Subject: Delivery robots for our hotel customers

Hello,

We rent equipment to hotels. Night desks have one clerk and guests who want towels, toothbrushes and snacks, so we need a single-bay indoor delivery robot with a charging dock. Staff load it and enter the room on the robot. It calls the lift by radio, rings the room, opens its door and returns. We would take 2,000 sets a year and aim to pay no more than €6,000 for a robot with its dock.

It must carry 10 kg and take a parcel 180 mm wide, 200 mm deep and 270 mm high. Half a litre spilt inside must stay in the bay, on ramps too. The door may not press on a hand with more than 50 N. Guests will pull at it: 150 N at the door must do no lasting damage.

Our older hotels have passages 600 mm wide, in which it must turn on the spot, ramps of 7 degrees and steps of 12 mm at lift sills. It should reach at least 1.2 m/s and be no taller than 900 mm. Docked, it may stand out no more than 700 mm from the wall.

It must run for eight hours on a charge and recharge within six, from 100 to 240 V. Guests' children will touch the dock, so its contacts must be dead when the robot is away.

We need an emergency stop to IEC 60947-5-5 that cuts wheels and door without relying on software. Staff must still be able to push a stopped robot out of a lift door.

Robots come back to us between rentals. Two people lift them into a van by the body, so 45 kg is the limit without the dock. One fitter must be able to change the battery with hand tools and without taking covers off.

Regards,
Purchasing, hotel equipment rental

The designer's answer:

**What the hotel asks of the wheels**

I budget 38 kg for the robot, so 48 kg laden, or 471 N. On 7 degrees the pull is 471 × sin 7° = 57 N, or 57 × 0.0825 / 2 = 2.4 Nm at each of two 165 mm wheels. The lift sill is harder. A 75 mm castor meeting a 12 mm step needs a push of 1.08 times its load. I allow 122 N on the laden front castors, so that is 132 N, or 5.4 Nm a wheel.

**Turning in 600 mm**

The drive wheels sit at mid-length, 330 mm apart, with a castor at each corner. Over the bumper the plan is a rounded oblong of 424 × 512 mm that sweeps a radius of 263 mm, so the turning circle is 526 mm. Drive wheels near the rear would save two castors. But with the axle 100 mm from the rear edge, the front edge would sweep more than 410 mm of radius, and the passage allows 300.

**Keeping the tyres on the floor**

Six wheels on a rigid frame bridge any dip, and the drive wheels lose grip. So each drive wheel has its own carrier, which slides 12 mm up and down on two upright 12 mm posts in four ball bushes. A trailing arm would be cheaper, but pull and braking would change its wheel load. Upright slides avoid that.

The spring is fitted at 70.8 mm from 88 free, so it gives 17.2 × 5.7 = 98 N. With 39 N of the wheel unit's own weight, both tyres press with about 275 N together. The ramp then needs a friction of 57 / 275 = 0.21 and the castors' step 0.48. Springs of 200 N would press with 2 × 239 = 478 N, more than the empty robot's 373 N, and lift it off its castors.

Bought hub motors drive the wheels without a reducer: 7 Nm rated, 14 peak, 174 rpm, which is 1.5 m/s. Each has a spring-applied brake of 4 Nm against the ramp's 2.4.

**A frame made flat**

A cast aluminium base would need tooling and then machining at every seat and thread, so the price aim speaks against it. The base is laser-cut S235 instead. Bottom and deck plates of 3 mm are joined by two folded bulkheads and two castor bridges. Front and rear use the same bulkhead, bridge and bumper bow, turned round. Press-in nuts give the thin sheet most of its larger threads. Wheel carriers are milled from 6061 bar, because bush seats and axle slot must be true to each other.

Above the base, four posts leave a slit between 244 and 268 mm for the lidar. The body frame is slotted aluminium profile with an aluminium floor and top plate, and a steel plate under the bay. A depth camera in the door's sill covers what lies above and below the lidar's plane.

**A door that opens inside the robot**

A hinged door would swing its full width, over 200 mm, into a 600 mm passage. I use one curved leaf of 166 mm radius that turns 90 degrees between shell and bay on two 6001 bearings. The mouth is about 215 mm wide beside the open leaf's soft edge, and 301 mm high under the ceiling. The bay is 306 mm across at its floor.

A worm gear motor of 0.28 Nm drives an acetal sector at 12 to 1, so 0.28 × 12 × 0.9 = 3.0 Nm reaches the leaf. At a stall the current limit caps it at 4.8 Nm, or 4.8 / 0.166 = 29 N.

A guest's 150 N is 24.9 Nm at the pivot. With the pinion fixed to the motor, that puts 24.9 / 0.12 = 207 N on an acetal tooth, about 79 MPa at its root, where acetal yields near 65. So the pinion sits in a slip clutch set for 0.5 Nm, above the drive's own peak of 4.8 / 12 / 0.9 = 0.44 Nm. The leaf then gives way at 0.5 × 12 / 0.166 = 36 N and the tooth sees 50 N. At the end of the swing the carrier meets a rubber buffer with a steel core, on a lever of 84 mm, with (24.9 − 6) / 0.084 = 225 N.

**Spills and shells**

The bay liner has no hole below its sill, 36 mm above its floor. Level, it holds about 2.6 litres, and on the ramp about half of that. A steel blade follows the leaf and covers its track while the door is open.

The shells are injection moulded. At 2,000 a year the moulds pay, and one moulding brings grille, vents and screw wells that a thermoformed skin would need cut or added. The body shell tapers upward, which gives it draft. It stands on the body floor, and two steel straps bonded inside tie it down. Lifting puts 373 N on two laps of 50 × 50 mm, 0.07 MPa.

**Power, stop and dock**

Eight hours at 70 W take 560 Wh, and the last tenth of the charge is kept for the brake release. A pack of 25.2 V and 24 Ah would leave 544 Wh, or 7.8 hours. So the pack has 28 Ah, which leave 25.2 × 28 × 0.9 = 635 Wh. Its 56 cells of 3.5 Ah, 18 mm thick and 65 long, lie two in length, five across and six high in a case of 110 × 163 × 144 mm, with four places over. It stands low between the wheels.

The docked robot's computer, sensors and screen draw about 1 A. An 8 A charger therefore returns 28 Ah in 28 / 7 = 4 hours plus the slow end of the charge; 6 A would need 28 / 5 = 5.6 hours plus that end.

The stop button cuts the drive relays and the door driver and sets the brakes directly. A release button lifts the brakes straight from the battery through its own fuse, so the robot rolls when stopped or switched off.

The robot backs onto two sprung poles in the dock. They stay dead until a magnet in the robot closes a reed switch. The dock's steel foot has a heel against the wall, which takes the push and leaves 48 mm behind the tower for the cord.

**Cables past moving parts**

Motor leads rise in slack loops and pass the front bulkhead through grommets. The trunk and the lidar's cable climb a duct at the rear of the slit. Leads to screen and lights are tied to the rear uprights, outside the door's sweep. Leads that lie on cut edges wear spiral wrap.

**Building and servicing**

Wheel units and end frames are built on the bench. The wheel units slide onto their posts, the end frames are screwed to the bottom plate, and the deck plate closes the base. Bumper, base shell and castors follow. The body frame is built separately with its door, bolted to the four posts and covered by the shell, then the top. With the robot laid down, the battery comes out through a hatch with four screws, and each castor through its own well. Fuses lie behind a small rear lid. The wheel driver is worse placed: body and base shell must come off.

**Check against the brief**

- Payload: to be tested at the bay's mouth, where no leg stands and the liner's lip clears the blade by 1.5 mm. Parcel: met. The mouth is about 215 × 301 mm, and the parcel's 269 mm diagonal fits the 306 mm floor.
- Spill: met at a steady speed, with over a litre held on the ramp; slosh in a hard stop there is to be tested.
- Door force: met at 29 N driven; the clutch gives way at 36 N.
- 150 N pull: missed, as the robot topples; the door is to be tested. The motor's shaft sees 53 N sideways while the leaf is forced.
- Turning: met, 526 mm.
- Ramp: met, with brakes of 4 Nm against 2.4.
- 12 mm step: to be tested. Square on to a sharp edge, the drive wheels themselves need a friction of about 0.61.
- Speed: met, 1.5 m/s. Height: met, 817 mm, or 817 + 21 = 838 with the stop button on top. Docked depth: met, 634 mm.
- Eight hours: met at 70 W, with 635 / 70 = 9.1 hours from a new pack, but missed once it has aged below 560 / 635 = 88%; when to change it must be agreed with the buyer. Eight hours allow 635 / 8 = 79 W, and the draw is to be measured with the safety scanner named below.
- Six-hour recharge: to be tested; it takes 4 hours plus the slow end of the charge, for which two hours are left. Mains range: met, 100 to 240 V.
- Dead contacts: met with no magnet near, as the open reed keeps the charger off, but missed if a child holds one there, which puts 29.4 V on the poles. The charger must also recognise the robot, by a circuit still to be designed. Emergency stop: met in its circuit but missed in its reach, as its button lies only 148 mm above the floor and about 4 mm inside its recess. It must stand proud on top of the body. Its place beside the screen has to be worked out, and a lead down the duct that parts where the body lifts off.
- Lift call: to be tested, with a bought lift radio. So are room entry on the touchscreen and ringing the room by WLAN or 4G, for which the buyer must name the hotels' telephone systems.
- Pushing when stopped: on the level met while the pack is live, missed once it has cut itself off, as it must then be charged or changed first. For that case a small reserve battery must feed the release button. Its place, its charging and its connection to the power board have to be worked out. Up a 12 mm step missed: a push above 0.038 + 0.136 / 1.08 = 0.16 m tips the robot over its front castors. It needs a lever or grips by which one clerk can bring it over.
- Mass: met as drawn, estimated at 38 kg; what the model still lacks must stay within the other 7 kg. Lifting by the body: to be tested on the bonded straps. Battery change: met once the robot is laid down; only the hatch comes off.
- Price: not costed, so the €6,000 stays open until parts, moulds and assembly are quoted. Flat steel parts, repeated end frames and gearless bought motors serve it.

Three more weak spots stay open. The springs leave only 98 N on the empty robot's castors, so it begins to rock at about 49 × 0.312 / 0.817 = 19 N at the top and will nod in a hard stop. With the front castors trailing, it topples at 373 × 0.136 / 0.817 = 62 N. Castors must move out as far as passage and docked depth allow, for which base and bumper need a new plan, but can't cure that alone: even at 45 kg, and with a castor's tyre at worst 222 mm out inside the passage's 300, they hold 441 × 0.222 / 0.768 = 127 N at the top of the mouth. So the part of the leaf that shows in the mouth must be a thin panel that unclips at about 45 N, above the clutch's 36, and bends out unharmed; its clips have to be worked out, and tested in every direction of pull. The shut door is no lock, since it yields at 36 N; the buyer must say whether the bay needs a latch. The bumper cushions only a creeping robot, 0.15 m/s; at speed, lidar and camera must see the obstacle first. Both rely on software, so a safety-rated scanner must cut the drive relays itself; its place has to be worked out and its price asked.

The model that follows doesn't yet have the stop button on top, the reserve battery, the castors further out, the unclipping panel, the safety scanner, the charger's recognition of the robot or the aid over a step. All seven hold up its release.

design.py (build123d, millimetres) builds the pieces and their assembly, and ends with product, the parts list, where each made piece names the folder of its shop programs. Its other words: bodies: what moves as one, the first standing still; joins: how the copies of a body hold; joints: a tree, each at 0 in the pose drawn; flexible: thin and springy; stops: copies that meet at the end of a range; couples: gears, screws, belts and cables; rolls: how it runs on the floor; springs: their two ends; order: each copy with the way it comes from, and how far; show: about six seconds of the product at work; along: threaded on before the wire is fixed; carries: the load of its use; yearly: how many are made in a year; spec: the ratings, loads, sizes and flows of such a product; turn: leaves its place by turning; drives: what moves each axis; tools: tool points with their payload; harnesses: wires and cables with their ends, holds and runs, cut to length. Part 1 of 4:

FILE: design.py
"""Single-bay hotel delivery robot on its charging dock. The door faces -y; the origin lies on the floor between the drive wheels."""
import math
from functools import cache

from build123d import *


# Skin. A plan is (half width, half length, fullness); fullness 2 is an ellipse.
WALL, THIN_WALL, BODY_WALL, SEAM, BOND = 3, 2.5, 3.5, 0.4, 0.1
DRAFT = 1.5
BUMPER_Z, BUMPER_TOP, BUMPER_PLAN = 25, 86, (212, 256, 2.7)
BUMPER_ROWS = [(25, 8), (40, 3.5), (55, 1.4), (70, 0.5), (86, 0)]  # height, inset
BASE_Z, BASE_TOP, BASE_SHOULDER_Z, BASE_SHOULDER = BUMPER_TOP + 1, 244, 216, (24, 28.5)
BASE_LOW, BASE_HIGH = (206.5, 246.5, 2.7), (203, 239, 2.7)
BASE_SEAM_Z, BASE_SEAM_INSET = 222, 1.2
DECK_PLAN, DECK_T, DECK_OPENING = (181, 217, 2.7), 2, (280, 380, 110)
PAN_Z, PAN_ROUND = 268, 10
SKIRT, FLOOR_END = 1.6, 188  # the body shell's wall beside the body floor, on whose edge it stands
BODY_Z, BODY_TOP, SHOULDER_Z, SHOULDER = 274, 805, 757, (32, 54)
BODY_LOW, BODY_HIGH = (187, 229, 2.8), (176, 204, 2.55)
U_HALF, U_Z, U_CORNER, U_FLARE, U_DRAFT = 125, 445, 40, 14, 0.9
SURROUND_W, SURROUND_LAP, SILL_H = 14, 10, 22
RIM = 2  # of a recess, where it stands in its shell's window
GRILLE_Z, GRILLE_D, GRILLE_PITCH, GRILLE_COUNT = 334, 2.5, (9, 7), (27, 4)
VENT_Z, VENT, VENT_PITCH, VENT_COUNT = 334, (4, 44), 10, 12  # air outlet at the rear
LIGHT_Z, LIGHT_H, LIGHT_INSET = 781, 12, 7
LIGHT_WALL, LIGHT_BACK = 3.5, -142  # the brow laps the arc's wall from end to end and sheds spills over it
COVER_TOP, LID_TOP, LID_D, LID_Y = 809, 817, 284, -10
LIP_W, LIP_END = 92, 188
SCREEN, BEZEL, SCREEN_Y = (154, 86), (165, 100, 6), -33
LABEL, LABEL_Y, LABEL_T = (94, 44), 52, 0.2
STOP_Z, STOP_RECESS, STOP_FLOOR = 148, 46, -218
PORT_Z, PORT_PITCH, PORT_D, PORT_RECESS, PORT_FLOOR = 200, 28, 16, (58, 26), -232
SERVICE_Z, SERVICE_WINDOW, SERVICE_FLOOR = 152, (186, 112, 12), 219
ACCESS_Z, ACCESS, ACCESS_LID, ACCESS_PITCH = 162, (152, 72, 6), (180, 84, 8), (166, 64)
CONTACT, CONTACT_X, CONTACT_Z, CONTACT_PITCH = (56, 16, 4), 36, 109, 32
CONTACT_SLEEVE, MAGNET = 7, (20, 15)  # neodymium N42, magnetised along its axis
BUTTON_X, BUTTON_Z, BUTTON_HOLE, BUTTON_KEYWAY = 25, 148, 16.2, (1.7, 9.8)  # panel hole and keyway of IEC 60947-5-1

# Dock
DOCK, DOCK_Y, DOCK_TOP, DOCK_DRAFT = (330, 72), 294, 322, 0.8
WAIST_Z, WAIST_H, WAIST_LAP, WAIST_INSET = 126, 12, 5, 1.3
TARGET, TARGET_Z, TARGET_DEPTH = (250, 124), 234, 12
DOCK_LAMP, DOCK_LAMP_X = (44, 16), -118
FOOT_FRONT, FOOT_TOE = 212, (186, 28)
WALL_Y, HEEL = 378, (100, 130)  # the foot's heel rises against the wall and keeps the cord's room free
SOLE_T, FOOT_TOP = 1, 4
CHARGER_Y, CHARGER_PITCH, CHARGER_WAY, EARTH_X = DOCK_Y + 7, 140, (232, 46, 4), 102
BLOCK, BLOCK_L, BLOCK_Y, BLOCK_Z, BLOCK_FLANGE, BLOCK_PITCH = (124, 20), 40, 250, CONTACT_Z, (150, 24), 138  # contact block
BLOCK_SEAT, BLOCK_NUT_D = DOCK_Y - DOCK[1] / 2 + 0.7, 4.6
PLUNGER_D, PLUNGER_GUIDE, PLUNGER_COLLAR, PLUNGER_STROKE, PLUNGER_IN = 12, 10, (15, 3), 14, 7  # the bumper meets the tower before the stroke ends
CORD_AT, CORD_HOLE, CORD_D = (-110, 30), 12, 6.6

# Base frame
PLATE_T, SHEET_T = 3, 2
BOTTOM_Z, BOTTOM_PLATE = 28, (380, 460, 140)
DECK_PLATE_Z, DECK_PLATE = 236, (340, 388, 95)
FRAME_Z = BOTTOM_Z + PLATE_T
BULKHEAD_Y, BULKHEAD_W, BULKHEAD_TAB = 84, 260, (56, 28)
NECK_W, NECK_Z = 200, 112  # below, the bulkhead fits between the wheel carriers
GROMMETS, GROMMET_HOLE = [(-96, 176), (-48, 214), (0, 214), (48, 214), (96, 176)], 20
BRIDGE_W, BRIDGE_WING, BRIDGE_END, BRIDGE_LEG, BRIDGE_LIP, BRIDGE_SCREW_Z = 352, 112, 205, 34, 27, 79
BRIDGE_SCREW_X = (-90, -66, 66, 90)
HAND_HOLE, HAND_HOLE_AT = (66, 76, 10), (65, -144)
BATTERY, PAD_T, PAD_SQUEEZE, CLAMP_W, CLAMP_LEG, CLAMP_SCREW_X = (110, 163, 144), 4, 1, 44, 22, (-12, 12)
HATCH, PLUG_WAY, BATTERY_PLUG_Y = (120, 202), (92, 28), 40
# The bumper stands 9.5 before the base shell and switches after 1.5. The strip cushions the other 8, in which the laden robot stops from its creeping speed, 0.15 m/s.
BOW_END, BOW_BACK, BOW_W, BOW_INSET, BOW_SPACER, STRIP, STRIP_INSET = 95, 181, 25, 16, 12.5, (18, 10), 3.6
CLAMP_Z = BOTTOM_Z + BATTERY[2] + PAD_T - PAD_SQUEEZE
CLAMP_SCREW_Z = CLAMP_Z + 14

# Running gear
WHEEL_D, WHEEL_W, DRUM_D, TRACK = 165, 45, 132, 330
AXLE_Z, AXLE_D, AXLE_FLATS = WHEEL_D / 2, 15, 13
# Each wheel rides by itself on two upright posts, so neither pull nor braking changes its load: 98 N of spring and 39 N of weight, and 5.7 N more a mm.
# With 10 kg, a 12 mm sill takes 132 N forward and 106 N backward on those 275 N, which frictions of 0.48 and 0.39 give.
CARRIER_X, CARRIER, SADDLE, WHEEL_TRAVEL = 118, (32, 108, 72), (52, 26), 12
CLAMP_GAP, AXLE_CLAMP, AXLE_SCREW_PITCH = 0.2, (32, 46, 8), (16, 28)
CARRIER_Z = AXLE_Z - AXLE_FLATS / 2 + CLAMP_GAP
GUIDE_Y, GUIDE_D, SLEEVE_D, PILLAR_FLATS = 40, 12, 28, 12
BUSH_D, BUSH_L, BUSH_SINK = 21, 30, 2  # linear ball bush LM12UU, sunk so that the stops meet the carrier
SPRING_D, SPRING_WIRE, SPRING_COILS, SPRING_FREE, SPRING_POCKET, SEAT_L, SEAT_SPIGOT = 24, 2.5, 7, 88, (25, 3), 66, (18, 8)
SPRING_Z = CARRIER_Z + SADDLE[1] - SPRING_POCKET[1]
GUIDE_L, SPRING_L, SLEEVE_BORE = DECK_PLATE_Z - FRAME_Z, DECK_PLATE_Z - SEAT_L - SPRING_Z, GUIDE_D - 0.3
DROOP_STOP_L, BUMP_STOP_L = CARRIER_Z - WHEEL_TRAVEL - FRAME_Z, DECK_PLATE_Z - CARRIER_Z - CARRIER[2] - WHEEL_TRAVEL
CASTOR_D, CASTOR_H, CASTOR_TRAIL, CASTOR_PLATE, CASTOR_PITCH, CASTOR_WELL = 75, 94, 20, (64, 2.5), 50, 122
BRIDGE_TOP, BOW_Z = CASTOR_H + PLATE_T, CASTOR_H - BOW_SPACER - PLATE_T
PILLAR_L = DECK_PLATE_Z - BRIDGE_TOP

# Body frame
FLOOR_Z, BAY_PLATE_Z, TOP_PLATE_Z = 280, 389, 791
FLOOR_TOP, BAY_PLATE_TOP, TOP_PLATE_TOP = (z + PLATE_T for z in (FLOOR_Z, BAY_PLATE_Z, TOP_PLATE_Z))
BAY_PLATE, TOP_PLATE_D, TOP_PLATE_ENDS, CABLE_WAY_Y = (330, 370, 140), 300, (-140, 170), 105
POST_D, POST_THREAD, DUCT_D, DUCT_Y, DUCT_HOLE = 22, 13, 40, 165, 28
POST_Z = DECK_PLATE_Z + PLATE_T
POST_L = FLOOR_Z - POST_Z
PROFILE, PROFILE_CORE, PROFILE_THREAD = 20, 4.2, 14  # 20 x 20 profile, slot 6
SHORT_UPRIGHT, LONG_UPRIGHT = BAY_PLATE_Z - FLOOR_TOP, TOP_PLATE_Z - FLOOR_TOP
UPRIGHT_X, UPRIGHT_Y, BAY_FLANGE, FLANGE_SCREW_Z = 60, 150, (144, 27), BAY_PLATE_Z + 18
FLANGE_Y = UPRIGHT_Y - PROFILE / 2
BAFFLE, FAN_X, SPEAKER_X, FAN_PITCH, SPEAKER_PITCH = (144, 90), 36, -36, 50, 42
BAFFLE_Y = -DECK_PLATE[1] / 2 - 2 * PLATE_T
# The shell stands on the body floor, and a strap at each side ties it down there: lifted by its shell, the robot hangs on these. Its wells float over the top plate.
STRAP_X, STRAP_W, STRAP_KNEE_Z, STRAP_SLOPE, STRAP_LAP, STRAP_END_Z, STRAP_SCREW_Z, STRAP_PITCH = 172, 50, 283, 45, 50, 260, 267, 28
SHELL_FLOAT, SHELL_WASHER, SHELL_WELL, PEG_D, PEG_Z = 2, 3, 20, 13, TOP_PLATE_Z - 5
WELL_Z = TOP_PLATE_TOP + SHELL_FLOAT
# The depth camera looks through a flat window in the sill, from 39 degrees down to 19 up: the floor from 0.56 m on, the robot's whole height from 1.06 m.
CAMERA, CAMERA_TILT, CAMERA_PITCH, CAMERA_EAR_Y = (60, 17, 11), 10, 70, -3
BRACKET_W, BRACKET_Y, BRACKET_TOP, BRACKET_LEGS = 80, -194, 448, (28, 16)
LENSES, WINDOW, WINDOW_DROP, WINDOW_CLEAR, GASKET, GASKET_HOLE, GASKET_SQUEEZE = (-20, 0, 20), (76, 16, 1), 1.2, 64, (60, 13.5, 4.2), (12.5, 9.5), 1.2  # 4 mm foam with its adhesive

# Door and bay. Angles run from the front toward +x.
DOOR_Y, DOOR_R, DOOR_ANGLE, DOOR_SWING, DOOR_GAP = -20, 166, 47, 90, 2
PIVOT_D, PIVOT_COLLAR, UPPER_COLLAR, BEARING = 16, 13, 4.5, (12, 28, 8)  # bearing 6001
PILOT_D, PILOT_L = 10, 2.5  # pivot and motor stand in two 10 H7 holes of the bay plate
HUB_D, HUB_H, HUB_BORE, HUB_PCD, HUB_SEAT = 50, 9, 24, 40, (BEARING[1] - 0.02, BEARING[2] - SHEET_T)  # seat 28 N7
ARM_LOW, ARM_HIGH, LEAF_TOP = BAY_PLATE_TOP + PIVOT_COLLAR, TOP_PLATE_Z - UPPER_COLLAR - HUB_H - 2 * SHEET_T, LIGHT_Z - DOOR_GAP
ARM_R, ARM_ANGLE, ARM_REACH, ARM_FRONT, ARM_FLANGE = 28, 38, 138, 132, (168, 21)
DOOR_BOSS_X, DOOR_BOSS_Z, DOOR_LUGS = 70, 14, [(-50, -146), (50, -146)]
SILL_Z, LIP_R, LIP_HALF = U_Z + SILL_H, DOOR_R - WALL - 1, 82
BLADE_R, BLADE_Z, BLADE_START, BLADE_SPAN, BLADE_FOOT = (159, 170), SILL_Z - 7.5, -50, 86, 22
BLADE_SCREWS = [(x, -sum(BLADE_R) / 2) for x in (-8, -17)]
MODULE, PINION_TEETH, SECTOR_TEETH, SECTOR_CUT, GEAR_W, BACKLASH, MESH_ALLOWANCE = 1, 20, 240, 69, 8, 0.1, 0.2
SECTOR_SCREW_R, SECTOR_SCREW_ANGLES, SECTOR_PEG, SECTOR_PEG_ANGLE = 108, (-42, -14, 14, 42), 3.5, 28
MOTOR_SHAFT, MOTOR_SHAFT_L, MOTOR_FLAT, MOTOR_HOLES = 6, 15, 5.5, [(x, y) for x in (-25, 8) for y in (-9, 9)]
# The pinion sits in a slip clutch, whose nut is set for 0.5 N m: above the drive's peak, and below what worm and sector bear when the leaf is forced.
PINION_W, PINION_BORE, FRICTION_WASHER, PRESSURE_PLATE = 6, 10, (16, 10.5, 0.5), (21, 0.8)
CLUTCH_L, CLUTCH_D, CLUTCH_FLANGE = MOTOR_SHAFT_L - PLATE_T, PINION_BORE - 0.04, (16, 0.8)  # sleeve 10 e8
CLUTCH_PITCH, CLUTCH_FLATS, CLUTCH_NUT, CLUTCH_BOND = 0.75, 9, (12, 2), 0.02  # thread M10 x 0.75
DISC_SPRING, DISC_FREE, DISC_FITTED = (20, 10.2, 0.5), 1.15, 0.9  # DIN 2093 C 20
PINION_Z = CLUTCH_L - CLUTCH_FLANGE[1] - FRICTION_WASHER[2] - PINION_W
PRESSURE_Z = PINION_Z - FRICTION_WASHER[2] - PRESSURE_PLATE[1]
BAY_Z, BAY_TOP, BAY_R, BAY_TOP_R, MAT_D = 428, 768, 156, 160, 302
WELL_D, BOSS_D, SMALL_BOSS_D, BAY_LEG_D, LEG_INSERT = 16, 8, 6, 12, (6, 8)

# Electrics
BOARD_T, STANDOFF_L, TIE_MOUNT_H, BUTTON_L = 1.6, 10, 4, 26
POWER_BOARD, POWER_HOLES, POWER_Z = (150, 84), (140, 60), ACCESS_Z
BASE_BOARD, BASE_HOLES, BASE_BOARD_Y = (110, 56), (100, 46), -155
BODY_BOARD, BODY_HOLES, BODY_BOARD_AT = (80, 120), (70, 110), (80, 0)
DRIVER, DRIVER_Z = (150, 84, 31), POWER_Z
LIDAR_Y, LIDAR_PITCH, LIDAR_HEAD = -146, 50, 52
COMPUTER, COMPUTER_AT, COMPUTER_HOLES = (110, 130, 46), (-50, -50), (122, 60)
RADIO_AT, RADIO_PITCH = (70, 110), 54
LAMP_Y = 100
LINK_NETS = "+5V GND CANH CANL VSW STOP_BACK BAT_SENSE DOCK_SENSE BRAKE RESET CHARGE_OFF FLOOR4 TAIL GND HEARTBEAT BRAKE_OFF MAIN_ON DRIVE_SENSE"  # from pin 1 on
TRUNK_NETS = "VSW GND CANH CANL ARMED GND"
DOOR_MOTOR_NETS = "MOTOR_A +3V3 HALL_A HALL_B GND MOTOR_B"
COMPUTER_NETS = "+12V GND CANH CANL AUDIO AUDIO_RETURN"


def corners(x, y, about=(0, 0)):
    return [(about[0] + i * x, about[1] + j * y) for j in (-1, 1) for i in (-1, 1)]


def grid(pitch, about=(0, 0)):
    return corners(pitch[0] / 2, pitch[1] / 2, about)


def polar(radius, angle, y=0):
    return radius * math.sin(math.radians(angle)), y - radius * math.cos(math.radians(angle))


def beside_arm(along, off, end):
    """A place beside the door carrier's edge, at the shut (0) or the open (1) end of its swing."""
    way = 1 if end else -1
    angle = way * ARM_ANGLE + end * DOOR_SWING
    (x, y), (dx, dy) = polar(along, angle, DOOR_Y), polar(ARM_R + off, angle + way * 90)
    return Location((x + dx, y + dy, BAY_PLATE_TOP), (0, 0, angle + (0 if end else 180)))


# Hole patterns
CASTORS, PILLARS, POSTS = corners(100, 156), corners(112, 144), corners(139, 141)
GUIDES, SPRINGS = ([(s * CARRIER_X, y) for s in (-1, 1) for y in ys] for ys in ((-GUIDE_Y, GUIDE_Y), (0,)))
CASTOR_SCREWS = [p for c in CASTORS for p in grid((CASTOR_PITCH, CASTOR_PITCH), c)]
BOW_SCREWS = sorted(corners(45, 191) + corners(166, 124), key=lambda p: p[1])
STRAP_SCREWS = [(s * STRAP_PITCH / 2, STRAP_SCREW_Z) for s in (-1, 1)]
TAB_SCREWS, FOOT_SCREWS = ([(x, y) for y in (-68, 68) for x in xs] for xs in ((-115, -75, 75, 115), BRIDGE_SCREW_X))
LEG_SCREWS, BUMPER_SCREWS = corners(8, 193), corners(26, 222) + corners(175, 90)
DECK_SCREWS, PAN_SCREWS = corners(118, 168), corners(150, 60) + corners(60, 170)
FLOOR_SENSORS = [Location((x, y, FRAME_Z), (0, 0, turn)) for x, y, turn in ((-173, -130, 90), (0, -221, 0), (173, -130, 90), (0, 221, 180))]
FLOOR_SENSOR_EAR, FORK_EARS = 15, [(11, -10), (11, 10)]
SHORT_UPRIGHTS, LONG_UPRIGHTS = corners(128, 95), [(s * UPRIGHT_X, UPRIGHT_Y) for s in (-1, 1)]
FLANGE_SCREWS, HATCH_SCREWS, ACCESS_SCREWS = [(x, FLANGE_SCREW_Z) for x, _ in LONG_UPRIGHTS], corners(40, 93), grid(ACCESS_PITCH, (0, ACCESS_Z))
CHARGER_SCREWS, TOWER_SCREWS = [(s * CHARGER_PITCH / 2, CHARGER_Y) for s in (-1, 1)], corners(135, 14, (0, DOCK_Y))
BAY_LEGS = [polar(122, angle, DOOR_Y) for angle in (160, 225, 290)]
SHELL_SCREWS = [(-134, -10), (134, -10), (-88, 95), (88, 95)]
LID_SCREWS, LID_PEGS = [(s * 34, LABEL_Y) for s in (-1, 1)], [(s * 67, SCREEN_Y - 36) for s in (-1, 1)]
BLOCK_SCREWS = [(s * BLOCK_PITCH / 2, BLOCK_Z) for s in (-1, 1)]
PINION_AT = polar(MODULE * (PINION_TEETH + SECTOR_TEETH) / 2 + MESH_ALLOWANCE, DOOR_SWING / 2, DOOR_Y)
BUFFER, BUFFER_CORE = (15, 20), 8  # a steel core stops a forced leaf short of its switches
BUFFERS, FORKS = [beside_arm(84, BUFFER[0] / 2, end) for end in (0, 1)], [beside_arm(48, 0, end) for end in (0, 1)]
CLEAR = {3: 3.4, 4: 4.5, 5: 5.5, 6: 6.6, 8: 9}  # clearance holes; tapped holes are drawn at the thread's diameter
CLINCH, STUD_HOLE = {3: 4.2, 4: 5.4, 5: 6.4}, 5

UP, DOWN, FRONT, REAR, LEFT, RIGHT = (0, 0, 1), (0, 0, -1), (0, -1, 0), (0, 1, 0), (-1, 0, 0), (1, 0, 0)
ON, UNDER = (Align.CENTER, Align.CENTER, Align.MIN), (Align.CENTER, Align.CENTER, Align.MAX)
CUT, KEEP = Mode.SUBTRACT, Mode.INTERSECT


# Features that several pieces share

def level(z):
    return Plane.XY.offset(z)


def across(y):
    """The upright plane at y, seen from the front: x to the right, z up, its normal toward the front."""
    return Plane.XZ.offset(-y)


def lean(height, angle=DRAFT):
    return abs(height) * math.tan(math.radians(angle))


def block(xs, ys, zs, mode=Mode.ADD):
    with Locations((min(xs), min(ys), min(zs))):
        Box(abs(xs[1] - xs[0]), abs(ys[1] - ys[0]), abs(zs[1] - zs[0]), align=Align.MIN, mode=mode)


def rounds(points, d, height, plane=Plane.XY, mode=Mode.ADD, taper=0):
    with BuildSketch(plane) as circles:
        with Locations(*points):
            Circle(d / 2)
    if taper:
        way = plane.z_dir * math.copysign(1, height)
        add([Solid.make_cone(d / 2, d / 2 - lean(height, taper), abs(height), Plane(f.center(), z_dir=way)) for f in circles.sketch.faces()], mode=mode)
    else:
        extrude(circles.sketch, height, mode=mode)


def holes(points, d, depth, plane=Plane.XY, taper=0):
    rounds(points, d, depth, plane, CUT, taper)


def turned(profile, mode=Mode.ADD, y=0):
    """A profile of (radius, z) revolved about an upright axis."""
    with BuildSketch(across(y)) as half:
        Polygon(*profile, align=None)
    revolve(half.sketch, Axis((0, y, 0), UP), mode=mode)


def tube(outer, inner, length):
    with BuildPart() as piece:
        Cylinder(outer / 2, length, align=ON)
        holes([(0, 0)], inner, length)
    return piece.part


def wells(points, floor, top, inset=0, d=WELL_D):
    """Cups that sink screws to the plate below; with an inset, the room in them."""
    radius, height = d / 2 - inset, top - floor - inset
    return [Solid.make_cone(radius, radius + lean(height), height, Plane((x, y, floor + inset))) for x, y in points]


def plan(z, size, inset=0):
    """The rounded oblong that all shells follow."""
    a, b, full = size
    points = []
    for k in range(32):
        s, c = math.sin(k * math.pi / 16), math.cos(k * math.pi / 16)
        reach = (abs(s) ** full + abs(c) ** full) ** (-1 / full)
        points.append(Vector(-(a - inset) * reach * s, (b - inset) * reach * c, z))
    return Wire([Edge.make_spline(points, periodic=True, parameters=list(range(33)))])


def plan_in_arcs(size, inset):
    """The same outline as a laser cuts it."""
    curve = plan(0, size, inset)
    return Face(Wire([Edge.make_three_point_arc(*(curve @ ((k + n / 2) / 28) for n in range(3))) for k in range(28)]))


def blend(low, high, share):
    return tuple(p + (q - p) * share for p, q in zip(low, high))


def body_plan(z):
    return blend(BODY_LOW, BODY_HIGH, (z - BODY_Z) / (SHOULDER_Z - BODY_Z))


def base_plan(z):
    return blend(BASE_LOW, BASE_HIGH, (z - BASE_Z) / (BASE_SHOULDER_Z - BASE_Z))


def shouldered(plan_at, bottom, start, shoulder, top, wall):
    """A tapering body that rounds over from start to top, wall inside the skin."""
    wide, high = shoulder[0] - wall, shoulder[1] - wall
    last = math.asin((top - start) / high)
    rows = [(bottom, wall)] + [(start + high * math.sin(last * k / 5), shoulder[0] - wide * math.cos(last * k / 5)) for k in range(6)]
    wires = [plan(z, plan_at(z), inset) for z, inset in rows]
    faces = Solid.make_loft(wires[:2], ruled=True).faces().sort_by(Axis.Z)[:2] + Solid.make_loft(wires[1:]).faces().sort_by(Axis.Z)[1:]
    return Solid(Shell(faces))


@cache
def body_skin(wall=0):
    return shouldered(body_plan, BODY_Z - wall, SHOULDER_Z, SHOULDER, COVER_TOP - wall, wall)


@cache
def body_room():
    return shouldered(body_plan, BODY_Z - WALL, SHOULDER_Z, SHOULDER, BODY_TOP - WALL, BODY_WALL)


def floor_seat():
    """The rebate along both sides of the body shell's foot."""
    with BuildPart() as seat:
        add(Solid.make_loft([plan(z, body_plan(z), SKIRT) for z in (PAN_Z, FLOOR_TOP)], ruled=True))
        with BuildSketch(level(PAN_Z)):
            Rectangle(2 * BODY_LOW[0], 2 * (FLOOR_END + 1))
        extrude(amount=FLOOR_TOP - PAN_Z, taper=DRAFT, mode=KEEP)
    return seat.part


@cache
def base_skin(wall=0):
    return shouldered(base_plan, BASE_Z - wall, BASE_SHOULDER_Z, BASE_SHOULDER, BASE_TOP - wall - DECK_T * bool(wall), wall)


@cache
def bumper_skin(wall=0):
    return Solid.make_loft([plan(z + wall, BUMPER_PLAN, inset + wall) for z, inset in BUMPER_ROWS])


@cache
def pan_skin(wall=0):
    radius, rim = PAN_ROUND - wall, BODY_WALL + SEAM
    rows = [(PAN_Z + PAN_ROUND - radius * math.cos(t), rim + PAN_ROUND - radius * math.sin(t)) for t in map(math.radians, (30, 45, 60, 75))]
    rows = [(PAN_Z + wall, rim + PAN_ROUND - radius / 5), *rows, (FLOOR_Z + wall / 2, rim + wall - 0.2)]
    return Solid.make_loft([plan(z, body_plan(FLOOR_Z), inset) for z, inset in rows])


def u_shape(y, grow, flare=False, lift=0):
    """The outline of the door's U, grown all round and lifted at its foot; its top corners flare into the shell's upper edge."""
    low, high = U_HALF + grow, U_HALF + grow + lean(BODY_TOP - U_Z, U_DRAFT)
    top = BODY_TOP - grow if flare else LID_TOP
    side = [(low, U_Z - grow + lift), (high, top)] + ([(200, top), (200, LID_TOP)] if flare else [])
    with BuildSketch(across(y)) as u:
        Polygon(*side, *[(-x, z) for x, z in side[::-1]], align=None)
        fillet(u.vertices().group_by(Axis.Y)[0], U_CORNER + grow)
        if flare:
            fillet([v for v in u.vertices() if abs(abs(v.X) - high) < 0.01], U_FLARE - grow)
    return u.sketch.face()


def u_cut(grow, flare=False, lift=0):
    return Solid.extrude(u_shape(-260, grow, flare, lift), (0, 210, 0))


def above_shell(gap):
    """All that lies above the white shell's upper edge, or in its U."""
    return u_cut(-gap, True).fuse(Solid.make_box(400, 310, LID_TOP - BODY_TOP - gap, Plane((-200, -50, BODY_TOP + gap))))


def u_funnel(front, back, lift=0):
    return Solid.make_loft([u_shape(y, grow, lift=lift).outer_wire() for y, grow in ((-240, front), (-120, back))], ruled=True)


def doorway(grow=0):
    return u_funnel(grow - SURROUND_W + 1.2, grow - SURROUND_W - 1.2, SILL_H - SURROUND_W)


def door_drum(radius):
    return Solid.make_cylinder(radius, LID_TOP - BAY_PLATE_Z, Plane((0, DOOR_Y, BAY_PLATE_Z)))


def grille_pins():
    columns, rows = GRILLE_COUNT
    spots = [((i - (columns - 1 - j % 2) / 2) * GRILLE_PITCH[0], GRILLE_Z + (j - (rows - 1) / 2) * GRILLE_PITCH[1]) for j in range(rows) for i in range(columns - j % 2)]
    return [Solid.make_cone(GRILLE_D / 2 + 0.25, GRILLE_D / 2 - 0.35, 55, Plane((x, -240, z), z_dir=REAR)) for x, z in spots]


def pocket(size, z, y_floor, y_mouth, grow=0, x=0):
    """A drafted recess along y; size is width, height and corner radius at its floor."""
    more = grow + lean(y_mouth - y_floor)
    w, h = size[0] + 2 * more, size[1] + 2 * more
    with BuildSketch(Plane((x, y_mouth, z), RIGHT, (0, y_floor - y_mouth, 0))) as mouth:
        if len(size) > 2:
            RectangleRounded(w, h, size[2] + more)
        elif w == h:
            Circle(w / 2)
        else:
            SlotOverall(max(w, h), min(w, h), rotation=90 * (h > w))
    return Solid.extrude_taper(mouth.sketch.face(), (0, y_floor - y_mouth, 0), DRAFT)


def spigot(size, z, y_floor, y_fit):
    """The outside of a recess's rim: it fits its shell's window at y_fit, and narrows outward."""
    reach = math.copysign(25, y_fit - y_floor)
    return pocket(size, z, y_fit + reach, y_floor, RIM - BOND + lean(y_fit - y_floor) - lean(reach))


def vent_slots():
    return [pocket(VENT, VENT_Z, 215, 240, x=(k - (VENT_COUNT - 1) / 2) * VENT_PITCH) for k in range(VENT_COUNT)]


def roof_opening():
    with BuildPart() as opening:
        with BuildSketch(level(BODY_TOP - 2 * WALL)):
            with Locations((0, LID_Y)):
                Circle(118)
            with Locations((0, -140)):
                RectangleRounded(2 * U_HALF - 6, 230, 10)
        extrude(amount=3 * WALL)
    return opening.part


def front_pockets(grow=0, sink=0):
    return [pocket((STOP_RECESS - 2, STOP_RECESS - 2), STOP_Z, STOP_FLOOR + sink, -260, grow), pocket(PORT_RECESS, PORT_Z, PORT_FLOOR + sink, -260, grow)]


def rear_pockets(grow=0, sink=0):
    return [pocket(SERVICE_WINDOW, SERVICE_Z, SERVICE_FLOOR - sink, 260, grow)]


def dock_skin(z0, z1, inset=0):
    """The dock's tower, widest at its waist."""
    middle = WAIST_Z + WAIST_H / 2
    wide, slim = sorted((z0, z1), key=lambda z: abs(z - middle))
    less = 2 * (inset + lean(wide - middle, DOCK_DRAFT))
    with BuildSketch(Plane((0, DOCK_Y, wide), RIGHT, (0, 0, slim - wide))) as ring:
        SlotOverall(DOCK[0] - less, DOCK[1] - less)
    return Solid.extrude_taper(ring.sketch.face(), (0, 0, slim - wide), DOCK_DRAFT)


def target_pocket(grow=0, sink=0):
    face = DOCK_Y - DOCK[1] / 2
    return pocket((*TARGET, 6), TARGET_Z, face + TARGET_DEPTH + sink, face - 10, grow)


def charger_way():
    with BuildPart() as way:
        with BuildSketch(level(FOOT_TOP)):
            with Locations((0, CHARGER_Y)):
                RectangleRounded(*CHARGER_WAY)
        extrude(amount=THIN_WALL)
    return way.part


def tower_bosses(d=BOSS_D):
    """Bosses for threaded inserts; with the insert's diameter, their holes."""
    return [Solid.make_cone(d / 2, d / 2 - lean(7, 0.5), 7, Plane((x, y, FOOT_TOP))) for x, y in TOWER_SCREWS]


def block_window():
    """Window, flange seat and nut holes of the contact block, which unscrews from the front."""
    pins = [Solid.make_cylinder(BLOCK_NUT_D / 2, 10, Plane((x, BLOCK_SEAT - 4, z), z_dir=REAR)) for x, z in BLOCK_SCREWS]
    return pocket((*BLOCK, 3), BLOCK_Z, BLOCK_SEAT + 5, BLOCK_Y, BOND).fuse(pocket((*BLOCK_FLANGE, 3), BLOCK_Z, BLOCK_SEAT, BLOCK_Y - 1, SEAM), *pins)


def cord_hole():
    return Solid.make_cylinder(CORD_HOLE / 2, 25, Plane((CORD_AT[0], DOCK_Y + 25, CORD_AT[1]), z_dir=REAR))


# Shells and covers

def make_bumper():
    with BuildPart() as bumper:
        add(bumper_skin())
        add(bumper_skin(WALL), mode=CUT)
        with BuildSketch(level(BUMPER_Z)):  # the flange clears wheels and castors
            RectangleRounded(300, 400, 110)
            RectangleRounded(TRACK + WHEEL_W + 9, 158, 8)
            with Locations(*CASTORS):
                Circle(CASTOR_WELL / 2)
        extrude(amount=WALL, mode=CUT)
        holes(BUMPER_SCREWS, 9, WALL, level(BUMPER_Z))  # 1.5 of play for the moulding's shrinkage
        holes([(p.position.X, p.position.Y) for p in FLOOR_SENSORS], 12, WALL, level(BUMPER_Z))
    return bumper.part


def deck_seat():
    return Solid.extrude(Face(plan(BASE_TOP - DECK_T, DECK_PLAN, -SEAM)), (0, 0, 2 * DECK_T))


def flange_openings():
    with BuildPart() as openings:
        with BuildSketch(level(POST_Z - 1)):
            RectangleRounded(*DECK_OPENING)
            with Locations(*POSTS):
                Circle(POST_D / 2 + 0.5)
            with Locations(*DECK_SCREWS):
                Circle(CLEAR[4] / 2)
        extrude(amount=WALL + 2)
    return openings.part


def shoulder_seam():
    """A fine step that runs round the base under its shoulder."""
    with BuildPart() as seam:
        with Locations((0, 0, BASE_SEAM_Z)):
            Box(2 * BUMPER_PLAN[0], 2 * BUMPER_PLAN[1], 6, align=ON)
        add(Solid.make_loft([plan(z, base_plan(z), BASE_SEAM_INSET) for z in (BASE_SHOULDER_Z, BASE_TOP)], ruled=True), mode=CUT)
    return seam.part


def make_base_shell():
    with BuildPart() as shell:
        add(base_skin())
        add(base_skin(WALL), mode=CUT)
        add(deck_seat(), mode=CUT)
        add(shoulder_seam(), mode=CUT)
        add(flange_openings(), mode=CUT)
        add(front_pockets(RIM) + rear_pockets(RIM), mode=CUT)
    return shell.part


def make_base_deck():
    with BuildPart() as deck:
        extrude(Face(plan(0, DECK_PLAN)), DECK_T, UP)
        holes(POSTS, POST_D + 1, DECK_T)
        holes(DECK_SCREWS, CLEAR[4], DECK_T)
        holes([(0, LIDAR_Y)], LIDAR_HEAD + 2, DECK_T)
        holes([(0, DUCT_Y)], DUCT_D + 0.6, DECK_T)
    return deck.part


def make_sensor_pod():
    """Lines the recesses of stop button and range sensor; its rims stand in the base shell's windows, and its flange is bonded behind them."""
    with BuildPart() as rims:
        add([spigot((STOP_RECESS - 2, STOP_RECESS - 2), STOP_Z, STOP_FLOOR, -239), spigot(PORT_RECESS, PORT_Z, PORT_FLOOR, -235)])
        add(base_skin(0.2), mode=KEEP)
        add(base_skin(WALL + 1), mode=CUT)
    with BuildPart() as pod:
        add(pocket((PORT_RECESS[0] + 24, 102, 12), 169, -225, -255))
        add(base_skin(WALL + BOND + THIN_WALL), mode=CUT)
        add(front_pockets(THIN_WALL, THIN_WALL))
        add(base_skin(WALL + BOND), mode=KEEP)
        add(rims.part)
        add(front_pockets(), mode=CUT)
        holes([(0, STOP_Z)], BUTTON_HOLE, -THIN_WALL, across(STOP_FLOOR))
        block((-BUTTON_KEYWAY[0] / 2, BUTTON_KEYWAY[0] / 2), (STOP_FLOOR, STOP_FLOOR + THIN_WALL), (STOP_Z, STOP_Z + BUTTON_KEYWAY[1]), CUT)
        holes([(s * PORT_PITCH / 2, PORT_Z) for s in (-1, 1)], PORT_D + 0.3, -THIN_WALL, across(PORT_FLOOR))
    return pod.part


CONTACT_SCREWS = [(s * CONTACT_X + k * CONTACT_PITCH / 2, CONTACT_Z) for s in (-1, 1) for k in (-1, 1)]


def make_service_panel():  # carries the charging contacts; fuse and power board lie behind its lid
    outside, seat, inside = (Rot(0, 0, 180) * base_skin(wall) for wall in (0.2, WALL + BOND, WALL + BOND + THIN_WALL))
    with BuildPart() as rim:
        add(spigot(SERVICE_WINDOW, SERVICE_Z, SERVICE_FLOOR, 223))
        add(outside, mode=KEEP)
    with BuildPart() as panel:
        add(pocket(SERVICE_WINDOW, SERVICE_Z, 210, 255, 6.5))
        add(inside, mode=CUT)
        add(rear_pockets(THIN_WALL, THIN_WALL))
        add(seat, mode=KEEP)
        add(rim.part)
        add(rear_pockets(), mode=CUT)
        with BuildSketch(across(SERVICE_FLOOR)):
            with Locations((0, ACCESS_Z)):
                RectangleRounded(*ACCESS)
        extrude(amount=THIN_WALL, mode=CUT)
        rounds(ACCESS_SCREWS, SMALL_BOSS_D, -9, across(SERVICE_FLOOR - 9), taper=-1)
        holes(ACCESS_SCREWS, 2.5, -9, across(SERVICE_FLOOR - 9), taper=0.6)
        holes(CONTACT_SCREWS, CONTACT_SLEEVE + 0.3, THIN_WALL, across(SERVICE_FLOOR))
        rounds([(0, CONTACT_Z)], MAGNET[0] + 3.2, 3, across(SERVICE_FLOOR - THIN_WALL), taper=1)
        holes([(0, CONTACT_Z)], MAGNET[0] + BOND, 3, across(SERVICE_FLOOR - THIN_WALL), taper=-1)
    return panel.part


def make_service_lid():  # carries power button and wheel release
    with BuildPart() as lid:
        with BuildSketch():
            RectangleRounded(*ACCESS_LID)
        extrude(amount=SHEET_T)
        holes(grid(ACCESS_PITCH), CLEAR[3], SHEET_T)
        holes([(s * BUTTON_X, BUTTON_Z - ACCESS_Z) for s in (-1, 1)], BUTTON_HOLE, SHEET_T)
    return lid.part


def make_underpan():
    with BuildPart() as pan:
        add(pan_skin())
        add(pan_skin(THIN_WALL), mode=CUT)
        depth = PAN_Z + THIN_WALL - FLOOR_Z
        rounds(PAN_SCREWS, SMALL_BOSS_D, depth, level(FLOOR_Z), taper=-1)
        holes(PAN_SCREWS, 2.4, depth, level(FLOOR_Z), taper=0.6)
        holes(POSTS, POST_D + 1, THIN_WALL + 1, level(PAN_Z))
        holes([(0, DUCT_Y)], DUCT_D + 0.6, THIN_WALL, level(PAN_Z))
        holes(SHORT_UPRIGHTS + LONG_UPRIGHTS, 11, THIN_WALL, level(PAN_Z))  # a driver reaches the uprights' screws
        with BuildSketch(level(PAN_Z)):  # the shell's straps pass
            with GridLocations(2 * STRAP_X, 0, 2, 1):
                RectangleRounded(15, STRAP_W + 4, 1.5)
        extrude(amount=FLOOR_Z - PAN_Z, mode=CUT)
    return pan.part


def make_body_shell():
    with BuildPart() as shell:
        add(body_skin())
        add(body_room(), mode=CUT)
        add(floor_seat(), mode=CUT)
        add(wells(SHELL_SCREWS, WELL_Z, BODY_TOP - 1, 0, SHELL_WELL))
        add(wells(SHELL_SCREWS, WELL_Z, BODY_TOP + 1, THIN_WALL, SHELL_WELL), mode=CUT)
        holes(SHELL_SCREWS, CLEAR[6], WALL, level(WELL_Z))
        add(above_shell(0).fuse(roof_opening()), mode=CUT)
        add(grille_pins() + vent_slots(), mode=CUT)
    return shell.part


def window_seat():
    """A recess in the sill, whose floor is square to the camera's axis."""
    _, y, z = WINDOW_PLACE.position
    with BuildPart() as seat:
        add(pocket((WINDOW[0] + 2 * BOND, WINDOW[1] + 2 * BOND, 1.5), z - BOND, y + 2, y - 8))
        split(bisect_by=Plane(WINDOW_PLACE))
    return seat.part


def make_door_surround():
    with BuildPart() as face:  # flush with the white shell
        add(u_funnel(-1.3, 0))
        add(body_skin(), mode=KEEP)
        add(body_skin(BODY_WALL + 0.7), mode=CUT)
    with BuildPart() as lap:  # bonded behind it
        add(u_cut(SURROUND_LAP))
        add(u_cut(-WALL), mode=CUT)
        add(body_skin(BODY_WALL + BOND), mode=KEEP)
        add(body_skin(BODY_WALL + 2), mode=CUT)
    with BuildPart() as reveal:  # runs in to the leaf
        add(doorway(THIN_WALL))
        add(body_skin(1), mode=KEEP)
        add(door_drum(DOOR_R + DOOR_GAP), mode=CUT)
    with BuildPart() as surround:
        add([face.part, lap.part, reveal.part])
        _, y, z = WINDOW_PLACE.position
        with BuildSketch(across(y + 0.2)):  # pads behind the window's ends
            with Locations((0, z - 0.5)), GridLocations(WINDOW_CLEAR + 7, 0, 2, 1):
                Rectangle(8, WINDOW[1] + 3)
        extrude(amount=-2.8, taper=DRAFT)
        add([doorway(), window_seat()], mode=CUT)
        add(pocket((WINDOW_CLEAR, WINDOW[1], 1), z - 0.5, y - 3, y + 6), mode=CUT)
        split(bisect_by=level(LIGHT_Z), keep=Keep.BOTTOM)
    return surround.part


def make_camera_window():  # black, in a grade that lets infrared through
    with BuildPart() as window:
        with BuildSketch():
            RectangleRounded(*WINDOW[:2], 2)
        extrude(amount=WINDOW[2])
    return window.part


def make_camera_gasket():  # shuts the projector off from both imagers, and dust from all three
    with BuildPart() as gasket:
        with BuildSketch():
            RectangleRounded(*GASKET[:2], 2)
            with Locations(*[(x, 0) for x in LENSES]):
                RectangleRounded(*GASKET_HOLE, 2, mode=CUT)
        extrude(amount=GASKET[2])
    return gasket.part


def light_skin(inset, z0, z1):
    size = body_plan(LIGHT_Z)
    return Solid.make_loft([plan(z, size, LIGHT_INSET + inset + (z - LIGHT_Z) * slope) for z in (z0, z1) for slope in [-0.03 if inset else 0.08]], ruled=True)


def make_light_guide():
    """The glowing arc; its shelf carries the light board and roofs the doorway."""
    half = U_HALF + lean(LIGHT_Z - U_Z, U_DRAFT) - SEAM
    with BuildPart() as guide:
        add(light_skin(0, LIGHT_Z, LIGHT_Z + LIGHT_H))
        add(light_skin(LIGHT_WALL, LIGHT_Z + THIN_WALL, COVER_TOP), mode=CUT)
        with BuildSketch(level(LIGHT_Z)):
            with Locations((0, LIGHT_BACK - 40)):
                Rectangle(2 * half, 80)
        extrude(amount=LIGHT_H, taper=DRAFT, mode=KEEP)
    return guide.part


def screen_opening():
    with BuildPart() as opening:
        with BuildSketch(level(COVER_TOP - WALL)):
            with Locations((0, SCREEN_Y)):
                RectangleRounded(BEZEL[0] + 2 * WALL, BEZEL[1] + 2 * WALL, 4 + WALL)
            with Locations(*LID_SCREWS):
                Circle(WELL_D / 2 + 1)
        extrude(amount=2 * WALL)
    return opening.part


def make_top_cover():
    """Black ring and brow."""
    with BuildPart() as cover:
        add(body_skin())
        add(body_skin(THIN_WALL), mode=CUT)
        split(bisect_by=level(LIGHT_Z + LIGHT_H + BOND))
        add(above_shell(BOND), mode=KEEP)
        add(screen_opening(), mode=CUT)
    return cover.part


def lid_body(inset, z0, z1):
    wires = []
    for z in (z0, z1):
        less = inset + (z - COVER_TOP) * 0.14
        with BuildSketch(level(z)) as rim:
            with Locations(Location((0, LID_Y), 90)):
                Circle(LID_D / 2 - less)
            with Locations((0, LIP_END / 2)):
                RectangleRounded(LIP_W - 2 * less, LIP_END - 2 * less, 20 - less)
            fillet([v for v in rim.vertices() if 100 < v.Y < 140], 24 + less)
        wires.append(rim.sketch.face().outer_wire())
    return Solid.make_loft(wires, ruled=True)


def screen_tray(grow=0):
    with BuildSketch(Plane((0, SCREEN_Y, LID_TOP - grow), RIGHT, DOWN)) as mouth:
        RectangleRounded(BEZEL[0] + 2 * (SEAM + grow), BEZEL[1] + 2 * (SEAM + grow), 4 + SEAM + grow)
    return Solid.extrude_taper(mouth.sketch.face(), (0, 0, -BEZEL[2] - BOND), DRAFT)


TRAY_Z = LID_TOP - BEZEL[2] - BOND


def lid_wells(inset=0):
    """Two screws lie under the label, and two hollow pegs plug into grommets: the lid comes off with its screen"""
    past = 1 if inset else -1
    return wells(LID_SCREWS, TOP_PLATE_TOP, LID_TOP + past, inset) + wells(LID_PEGS, PEG_Z, TRAY_Z + past, inset, PEG_D)


def make_screen_lid():
    with BuildPart() as lid:
        add(lid_body(0, COVER_TOP, LID_TOP))
        fillet(lid.edges().group_by(Axis.Z)[-1], THIN_WALL)
        add(lid_body(THIN_WALL, COVER_TOP - 1, LID_TOP - THIN_WALL), mode=CUT)
        add([screen_tray(THIN_WALL), *lid_wells()])
        add([screen_tray(), *lid_wells(THIN_WALL)], mode=CUT)
        holes(LID_SCREWS, CLEAR[4], WALL, level(TOP_PLATE_TOP))
        with BuildSketch(level(TRAY_Z)):
            with Locations((0, SCREEN_Y)):
                RectangleRounded(100, 84, 6)
        extrude(amount=-THIN_WALL, mode=CUT)
    return lid.part


def make_label():
    with BuildPart() as label:
        with BuildSketch():
            RectangleRounded(*LABEL, 3)
        extrude(amount=LABEL_T)
    return label.part


DOOR_BOSSES, DOOR_LUG_Z = [(s * DOOR_BOSS_X, ARM_LOW + DOOR_BOSS_Z) for s in (-1, 1)], ARM_HIGH + SHEET_T


def make_door_leaf():
    inner = DOOR_R - WALL
    with BuildPart() as bosses:
        rounds(DOOR_BOSSES, BOSS_D, 24, across(-ARM_FRONT), taper=-1)
        for x, y in DOOR_LUGS:  # forked, so that the leaf finds its place on the upper carrier
            with BuildSketch(across(y + 5)):
                with Locations((x, DOOR_LUG_Z + THIN_WALL / 2)):
                    Rectangle(14, THIN_WALL - 0.15)
            extrude(amount=20, taper=-0.6)
            with BuildSketch(across(y + 5)):
                with Locations((x, DOOR_LUG_Z)):
                    Rectangle(CLEAR[3] + 0.4, 10)
            extrude(amount=8, taper=1, mode=CUT)
        Cylinder(inner + 1, LID_TOP, align=ON, mode=KEEP)
    with BuildPart() as leaf:
        with BuildSketch(Plane.XZ.rotated((0, 0, -90 - DOOR_ANGLE))):
            Polygon((inner, ARM_LOW + 0.3), (DOOR_R, ARM_LOW), (DOOR_R, LEAF_TOP), (inner, LEAF_TOP - 0.3), align=None)
        revolve(axis=Axis.Z, revolution_arc=2 * DOOR_ANGLE)
        split(bisect_by=across(polar(DOOR_R, DOOR_ANGLE)[1] - BOND))
        add(bosses.part)
        holes(DOOR_BOSSES, 3.4, 14.5, across(-ARM_FRONT), taper=0.6)
    return leaf.part

# Dock

def foot_outline():
    back, half, (toe, toe_w) = DOCK_Y + DOCK[1] / 2, DOCK[0] / 2, FOOT_TOE
    side = [(half - toe_w, FOOT_FRONT), (half - toe_w, toe), (half, toe), (half, back), (HEEL[0] / 2, back), (HEEL[0] / 2, WALL_Y - 2 * PLATE_T)]
    with BuildSketch() as outline:
        Polygon(*side, *[(-x, y) for x, y in side[::-1]], align=None)
        fillet([v for v in outline.vertices() if v.Y > DOCK_Y and abs(v.X) > HEEL[0]], 30)
        fillet([v for v in outline.vertices() if v.Y <= FOOT_FRONT or (v.Y <= back and abs(v.X) < HEEL[0])], 8)
    return outline.sketch


FOOT_HOLES = [(p, 3, 6.8) for p in CHARGER_SCREWS + TOWER_SCREWS] + [((EARTH_X, CHARGER_Y), 4, 9)]  # place, thread, countersink


def make_dock_foot():
    with BuildPart() as foot:
        extrude(foot_outline(), PLATE_T)
        fold((0, WALL_Y - 2 * PLATE_T, 0), REAR, UP, HEEL[0], PLATE_T, HEEL[1])
        with BuildSketch(across(WALL_Y)):  # keyholes that drop over two screws in the wall
            with Locations((-30, HEEL[1] - 22), (30, HEEL[1] - 22)):
                Circle(5.5)
                SlotCenterPoint((0, 6), (0, 12), CLEAR[5])
        extrude(amount=PLATE_T, mode=CUT)
        for (x, y), size, sink in FOOT_HOLES:
            with Locations(Location((x, y, 0), (180, 0, 0))):
                CounterSinkHole(CLEAR[size] / 2, sink / 2, counter_sink_angle=90)
    return foot.part


def make_dock_sole():  # grips the floor against the contacts' springs
    with BuildPart() as sole:
        extrude(foot_outline(), SOLE_T)
        holes([place for place, _, _ in FOOT_HOLES], 10, SOLE_T)
    return sole.part


def make_dock_base():
    with BuildPart() as base:
        add(dock_skin(FOOT_TOP, WAIST_Z))
        add(dock_skin(FOOT_TOP + THIN_WALL, WAIST_Z + 1, THIN_WALL), mode=CUT)
        add(tower_bosses())  # the cemented tower unscrews from foot and charger
        add([block_window(), cord_hole(), charger_way(), *tower_bosses(4)], mode=CUT)
    return base.part


def make_dock_waist():
    """An amber band; base and hood stop on its shoulders and are cemented to its spigots. It narrows both ways from its parting line."""
    middle, bore = WAIST_Z + WAIST_H / 2, 2 * (WAIST_INSET + WALL)
    with BuildPart() as waist:
        for inset, reach in ((THIN_WALL + BOND, WAIST_H / 2 + WAIST_LAP), (WAIST_INSET, WAIST_H / 2)):
            add([dock_skin(middle, middle + way * reach, inset) for way in (-1, 1)])
        with BuildSketch(level(WAIST_Z + WAIST_H + WAIST_LAP)):
            with Locations((0, DOCK_Y)):
                SlotOverall(DOCK[0] - bore, DOCK[1] - bore)
        extrude(amount=-WAIST_H - 2 * WAIST_LAP, taper=0.6, mode=CUT)
    return waist.part


def hood_body(wall=0):
    with BuildPart() as body:
        add(dock_skin(WAIST_Z + WAIST_H - wall, DOCK_TOP - wall, wall))
        fillet(body.edges().group_by(Axis.Z)[-1], 6 - wall)
    return body.part


def lamp_opening():
    with BuildPart() as opening:
        with BuildSketch(level(DOCK_TOP - WALL)):
            with Locations((DOCK_LAMP_X, DOCK_Y)):
                SlotOverall(DOCK_LAMP[0] + 2 * BOND, DOCK_LAMP[1] + 2 * BOND)
        extrude(amount=2 * WALL)
    return opening.part


def make_dock_hood():
    with BuildPart() as hood:
        add(hood_body())
        add(hood_body(THIN_WALL), mode=CUT)
        add([target_pocket(RIM), lamp_opening()], mode=CUT)
    return hood.part


def make_dock_target():
    """The recessed face by which the lidar finds the dock."""
    with BuildPart() as rim:
        add(spigot((*TARGET, 6), TARGET_Z, DOCK_Y - DOCK[1] / 2 + TARGET_DEPTH, DOCK_Y - DOCK[1] / 2 + 6))
        add(dock_skin(WAIST_Z + WAIST_H, DOCK_TOP, 0.2), mode=KEEP)
        add(dock_skin(WAIST_Z + WAIST_H, DOCK_TOP, THIN_WALL + 1), mode=CUT)
    with BuildPart() as target:
        add(target_pocket(6, 1))
        add(dock_skin(WAIST_Z + WAIST_H, DOCK_TOP, THIN_WALL + BOND + 2), mode=CUT)
        add(target_pocket(2, 2))
        add(dock_skin(WAIST_Z + WAIST_H, DOCK_TOP, THIN_WALL + BOND), mode=KEEP)
        add(rim.part)
        add(target_pocket(), mode=CUT)
    return target.part


# Base frame

def fold(edge, out, up, width, t, leg, angle=90):
    """A flange bent at an edge, with an inner radius of t. edge lies on the outside of the bend, and leg is measured from there."""
    with BuildSketch(Plane(edge, out, Vector(out).cross(Vector(up)))) as side:
        with Locations((0, 2 * t)):
            Circle(2 * t)
            Circle(t, mode=CUT)
            Polygon((0, 0), *[polar(4 * t, k * angle / 2) for k in range(3)], align=None, mode=KEEP)
        with Locations(Location((0, 2 * t), angle) * Location((0, -2 * t))):
            Rectangle(leg - 2 * t, t, align=Align.MIN)
    add(Solid.extrude(side.sketch.face().moved(Location(-Vector(out).cross(Vector(up)) * width / 2)), Vector(out).cross(Vector(up)) * width))


def spot(place, x=0, y=0):
    point = (place * Location((x, y, 0))).position
    return point.X, point.Y


SENSOR_SCREWS = [spot(p, FLOOR_SENSOR_EAR) for p in FLOOR_SENSORS]
FORK_SCREWS = [spot(p, *ear) for p in FORKS for ear in FORK_EARS]
MOTOR_SCREWS = [(PINION_AT[0] + x, PINION_AT[1] + y) for x, y in MOTOR_HOLES]
LIDAR_SCREWS = grid((LIDAR_PITCH, LIDAR_PITCH), (0, LIDAR_Y))
UNIT_SCREWS = grid(COMPUTER_HOLES, COMPUTER_AT) + [(RADIO_AT[0] + s * RADIO_PITCH / 2, RADIO_AT[1]) for s in (-1, 1)]
FAN_SCREWS, SPEAKER_SCREWS = grid((FAN_PITCH, FAN_PITCH), (FAN_X, GRILLE_Z)), grid((SPEAKER_PITCH, SPEAKER_PITCH), (SPEAKER_X, GRILLE_Z))
CAMERA_EARS, BRACKET_SCREWS = [(s * CAMERA_PITCH / 2, CAMERA_EAR_Y) for s in (-1, 1)], [(s * 25, BRACKET_Y + 21) for s in (-1, 1)]
CAMERA_PLACE = Location((0, BRACKET_Y - 2 * SHEET_T, BRACKET_TOP), (CAMERA_TILT, 0, 0)) * Location((0, -4.5, 2 * SHEET_T))
GASKET_PLACE = CAMERA_PLACE * Location((0, GASKET_SQUEEZE - CAMERA[1] / 2, CAMERA[2] / 2), (90, 0, 0))
WINDOW_PLACE = GASKET_PLACE * Location((0, -WINDOW_DROP, GASKET[2]))
HUB_SCREWS = [polar(HUB_PCD / 2, angle) for angle in (0, 120, 240)]
SECTOR_SCREWS = [polar(SECTOR_SCREW_R, angle) for angle in SECTOR_SCREW_ANGLES]
SECTOR_PEGS = [polar(SECTOR_SCREW_R, s * SECTOR_PEG_ANGLE) for s in (-1, 1)]


def battery_way(wide, long, grow, corner):
    """The battery's outline with the bay for its plug."""
    reach, across_plug = PLUG_WAY
    with BuildSketch() as way:
        RectangleRounded(wide, long, corner)
        with Locations((0, BATTERY_PLUG_Y)):
            Rectangle(reach + grow, across_plug + 2 * grow, align=(Align.MAX, Align.CENTER))
        fillet([v for v in way.vertices() if abs(v.Y - BATTERY_PLUG_Y) < across_plug], 6)
    return way.sketch


def make_bottom_plate():
    with BuildPart() as plate:
        with BuildSketch() as outline:
            RectangleRounded(*BOTTOM_PLATE)
            with Locations(*CASTORS):
                Circle(CASTOR_WELL / 2, mode=CUT)
            fillet([v for v in outline.vertices() if abs(v.Y) > CASTORS[-1][1] + 1 and abs(math.dist((abs(v.X), abs(v.Y)), CASTORS[-1]) - CASTOR_WELL / 2) < 0.01], 4)
            with GridLocations(TRACK + WHEEL_W, 0, 2, 1):
                RectangleRounded(2 * WHEEL_W + 8, 158, 6, mode=CUT)
                RectangleRounded(TRACK + WHEEL_W - 2 * CARRIER_X + CARRIER[0] + 4, AXLE_SCREW_PITCH[1] + 10, 6, mode=CUT)
        extrude(amount=PLATE_T)
        extrude(battery_way(BATTERY[0] + 2, BATTERY[1] + 2, 0, 4), PLATE_T, mode=CUT)
        holes(GUIDES + FOOT_SCREWS + LEG_SCREWS, CLEAR[5], PLATE_T)
        holes([spot(p) for p in FLOOR_SENSORS], 8.4, PLATE_T)
        holes(HATCH_SCREWS, CLINCH[5], PLATE_T)
        holes(BUMPER_SCREWS, CLINCH[4], PLATE_T)
        holes(SENSOR_SCREWS, 3, PLATE_T)
    return plate.part


def make_battery_hatch():
    with BuildPart() as hatch:
        extrude(battery_way(*HATCH, 5, 12), PLATE_T)
        holes(HATCH_SCREWS, CLEAR[5], PLATE_T)
    return hatch.part


def make_bumper_bow():
    """Drawn as the rear one. It holds the switch strip 0.5 behind the bumper's soft rim, round both corners. It hangs from the bridge, and lets the castors out downward."""
    with BuildSketch() as inside:
        add(plan_in_arcs(BUMPER_PLAN, BOW_INSET + BOW_W))
        Rectangle(2 * BUMPER_PLAN[0], 2 * BOW_BACK, mode=KEEP)
        RectangleRounded(BRIDGE_LEG + 8, 2 * (BRIDGE_END + 16), 4)
        with Locations(*CASTORS):
            RectangleRounded(CASTOR_PLATE[0] + 3, CASTOR_PLATE[0] + 3, 6.5)
    with BuildPart() as bow:
        with BuildSketch():
            add(plan_in_arcs(BUMPER_PLAN, BOW_INSET))
            add(inside.sketch, mode=CUT)
            with Locations((0, BOW_END)):
                Rectangle(2 * BUMPER_PLAN[0], BUMPER_PLAN[1], align=(Align.CENTER, Align.MIN), mode=KEEP)
        extrude(amount=PLATE_T)
        holes(BOW_SCREWS[4:], 5, PLATE_T)
    return bow.part


def make_bulkhead():
    """Drawn as the rear one. Its standoffs take the power board, or at the front the wheel driver."""
    bend, (inner, leg), face = 2 * SHEET_T, BULKHEAD_TAB, across(BULKHEAD_Y)
    side = [(NECK_W / 2, FRAME_Z + bend), (NECK_W / 2, NECK_Z), (BULKHEAD_W / 2, NECK_Z + 20), (BULKHEAD_W / 2, DECK_PLATE_Z - bend)]
    with BuildPart() as bulkhead:
        with BuildSketch(face):
            Polygon(*side, *[(-x, z) for x, z in side[::-1]], align=None)
            with Locations((0, FRAME_Z), (0, DECK_PLATE_Z)):  # bend relief
                RectangleRounded(2 * inner, 3 * bend, 1.5, mode=CUT)
        extrude(amount=SHEET_T)
        for s in (-1, 1):
            for (outer, z), out in ((side[0], DOWN), (side[-1], UP)):
                fold((s * (inner + outer) / 2, BULKHEAD_Y, z), out, FRONT, outer - inner, SHEET_T, leg)
        holes(FOOT_SCREWS[4:], CLINCH[5], SHEET_T, level(FRAME_Z))
        holes(TAB_SCREWS[4:], CLINCH[5], -SHEET_T, level(DECK_PLATE_Z))
        holes(GROMMETS, GROMMET_HOLE, SHEET_T, face)
        holes(grid(POWER_HOLES, (0, POWER_Z)), CLINCH[3], SHEET_T, face)
        holes([(x, BRIDGE_SCREW_Z) for x in BRIDGE_SCREW_X], CLEAR[5], SHEET_T, face)
        holes([(x, CLAMP_SCREW_Z) for x in CLAMP_SCREW_X], CLINCH[4], SHEET_T, face)
    return bulkhead.part
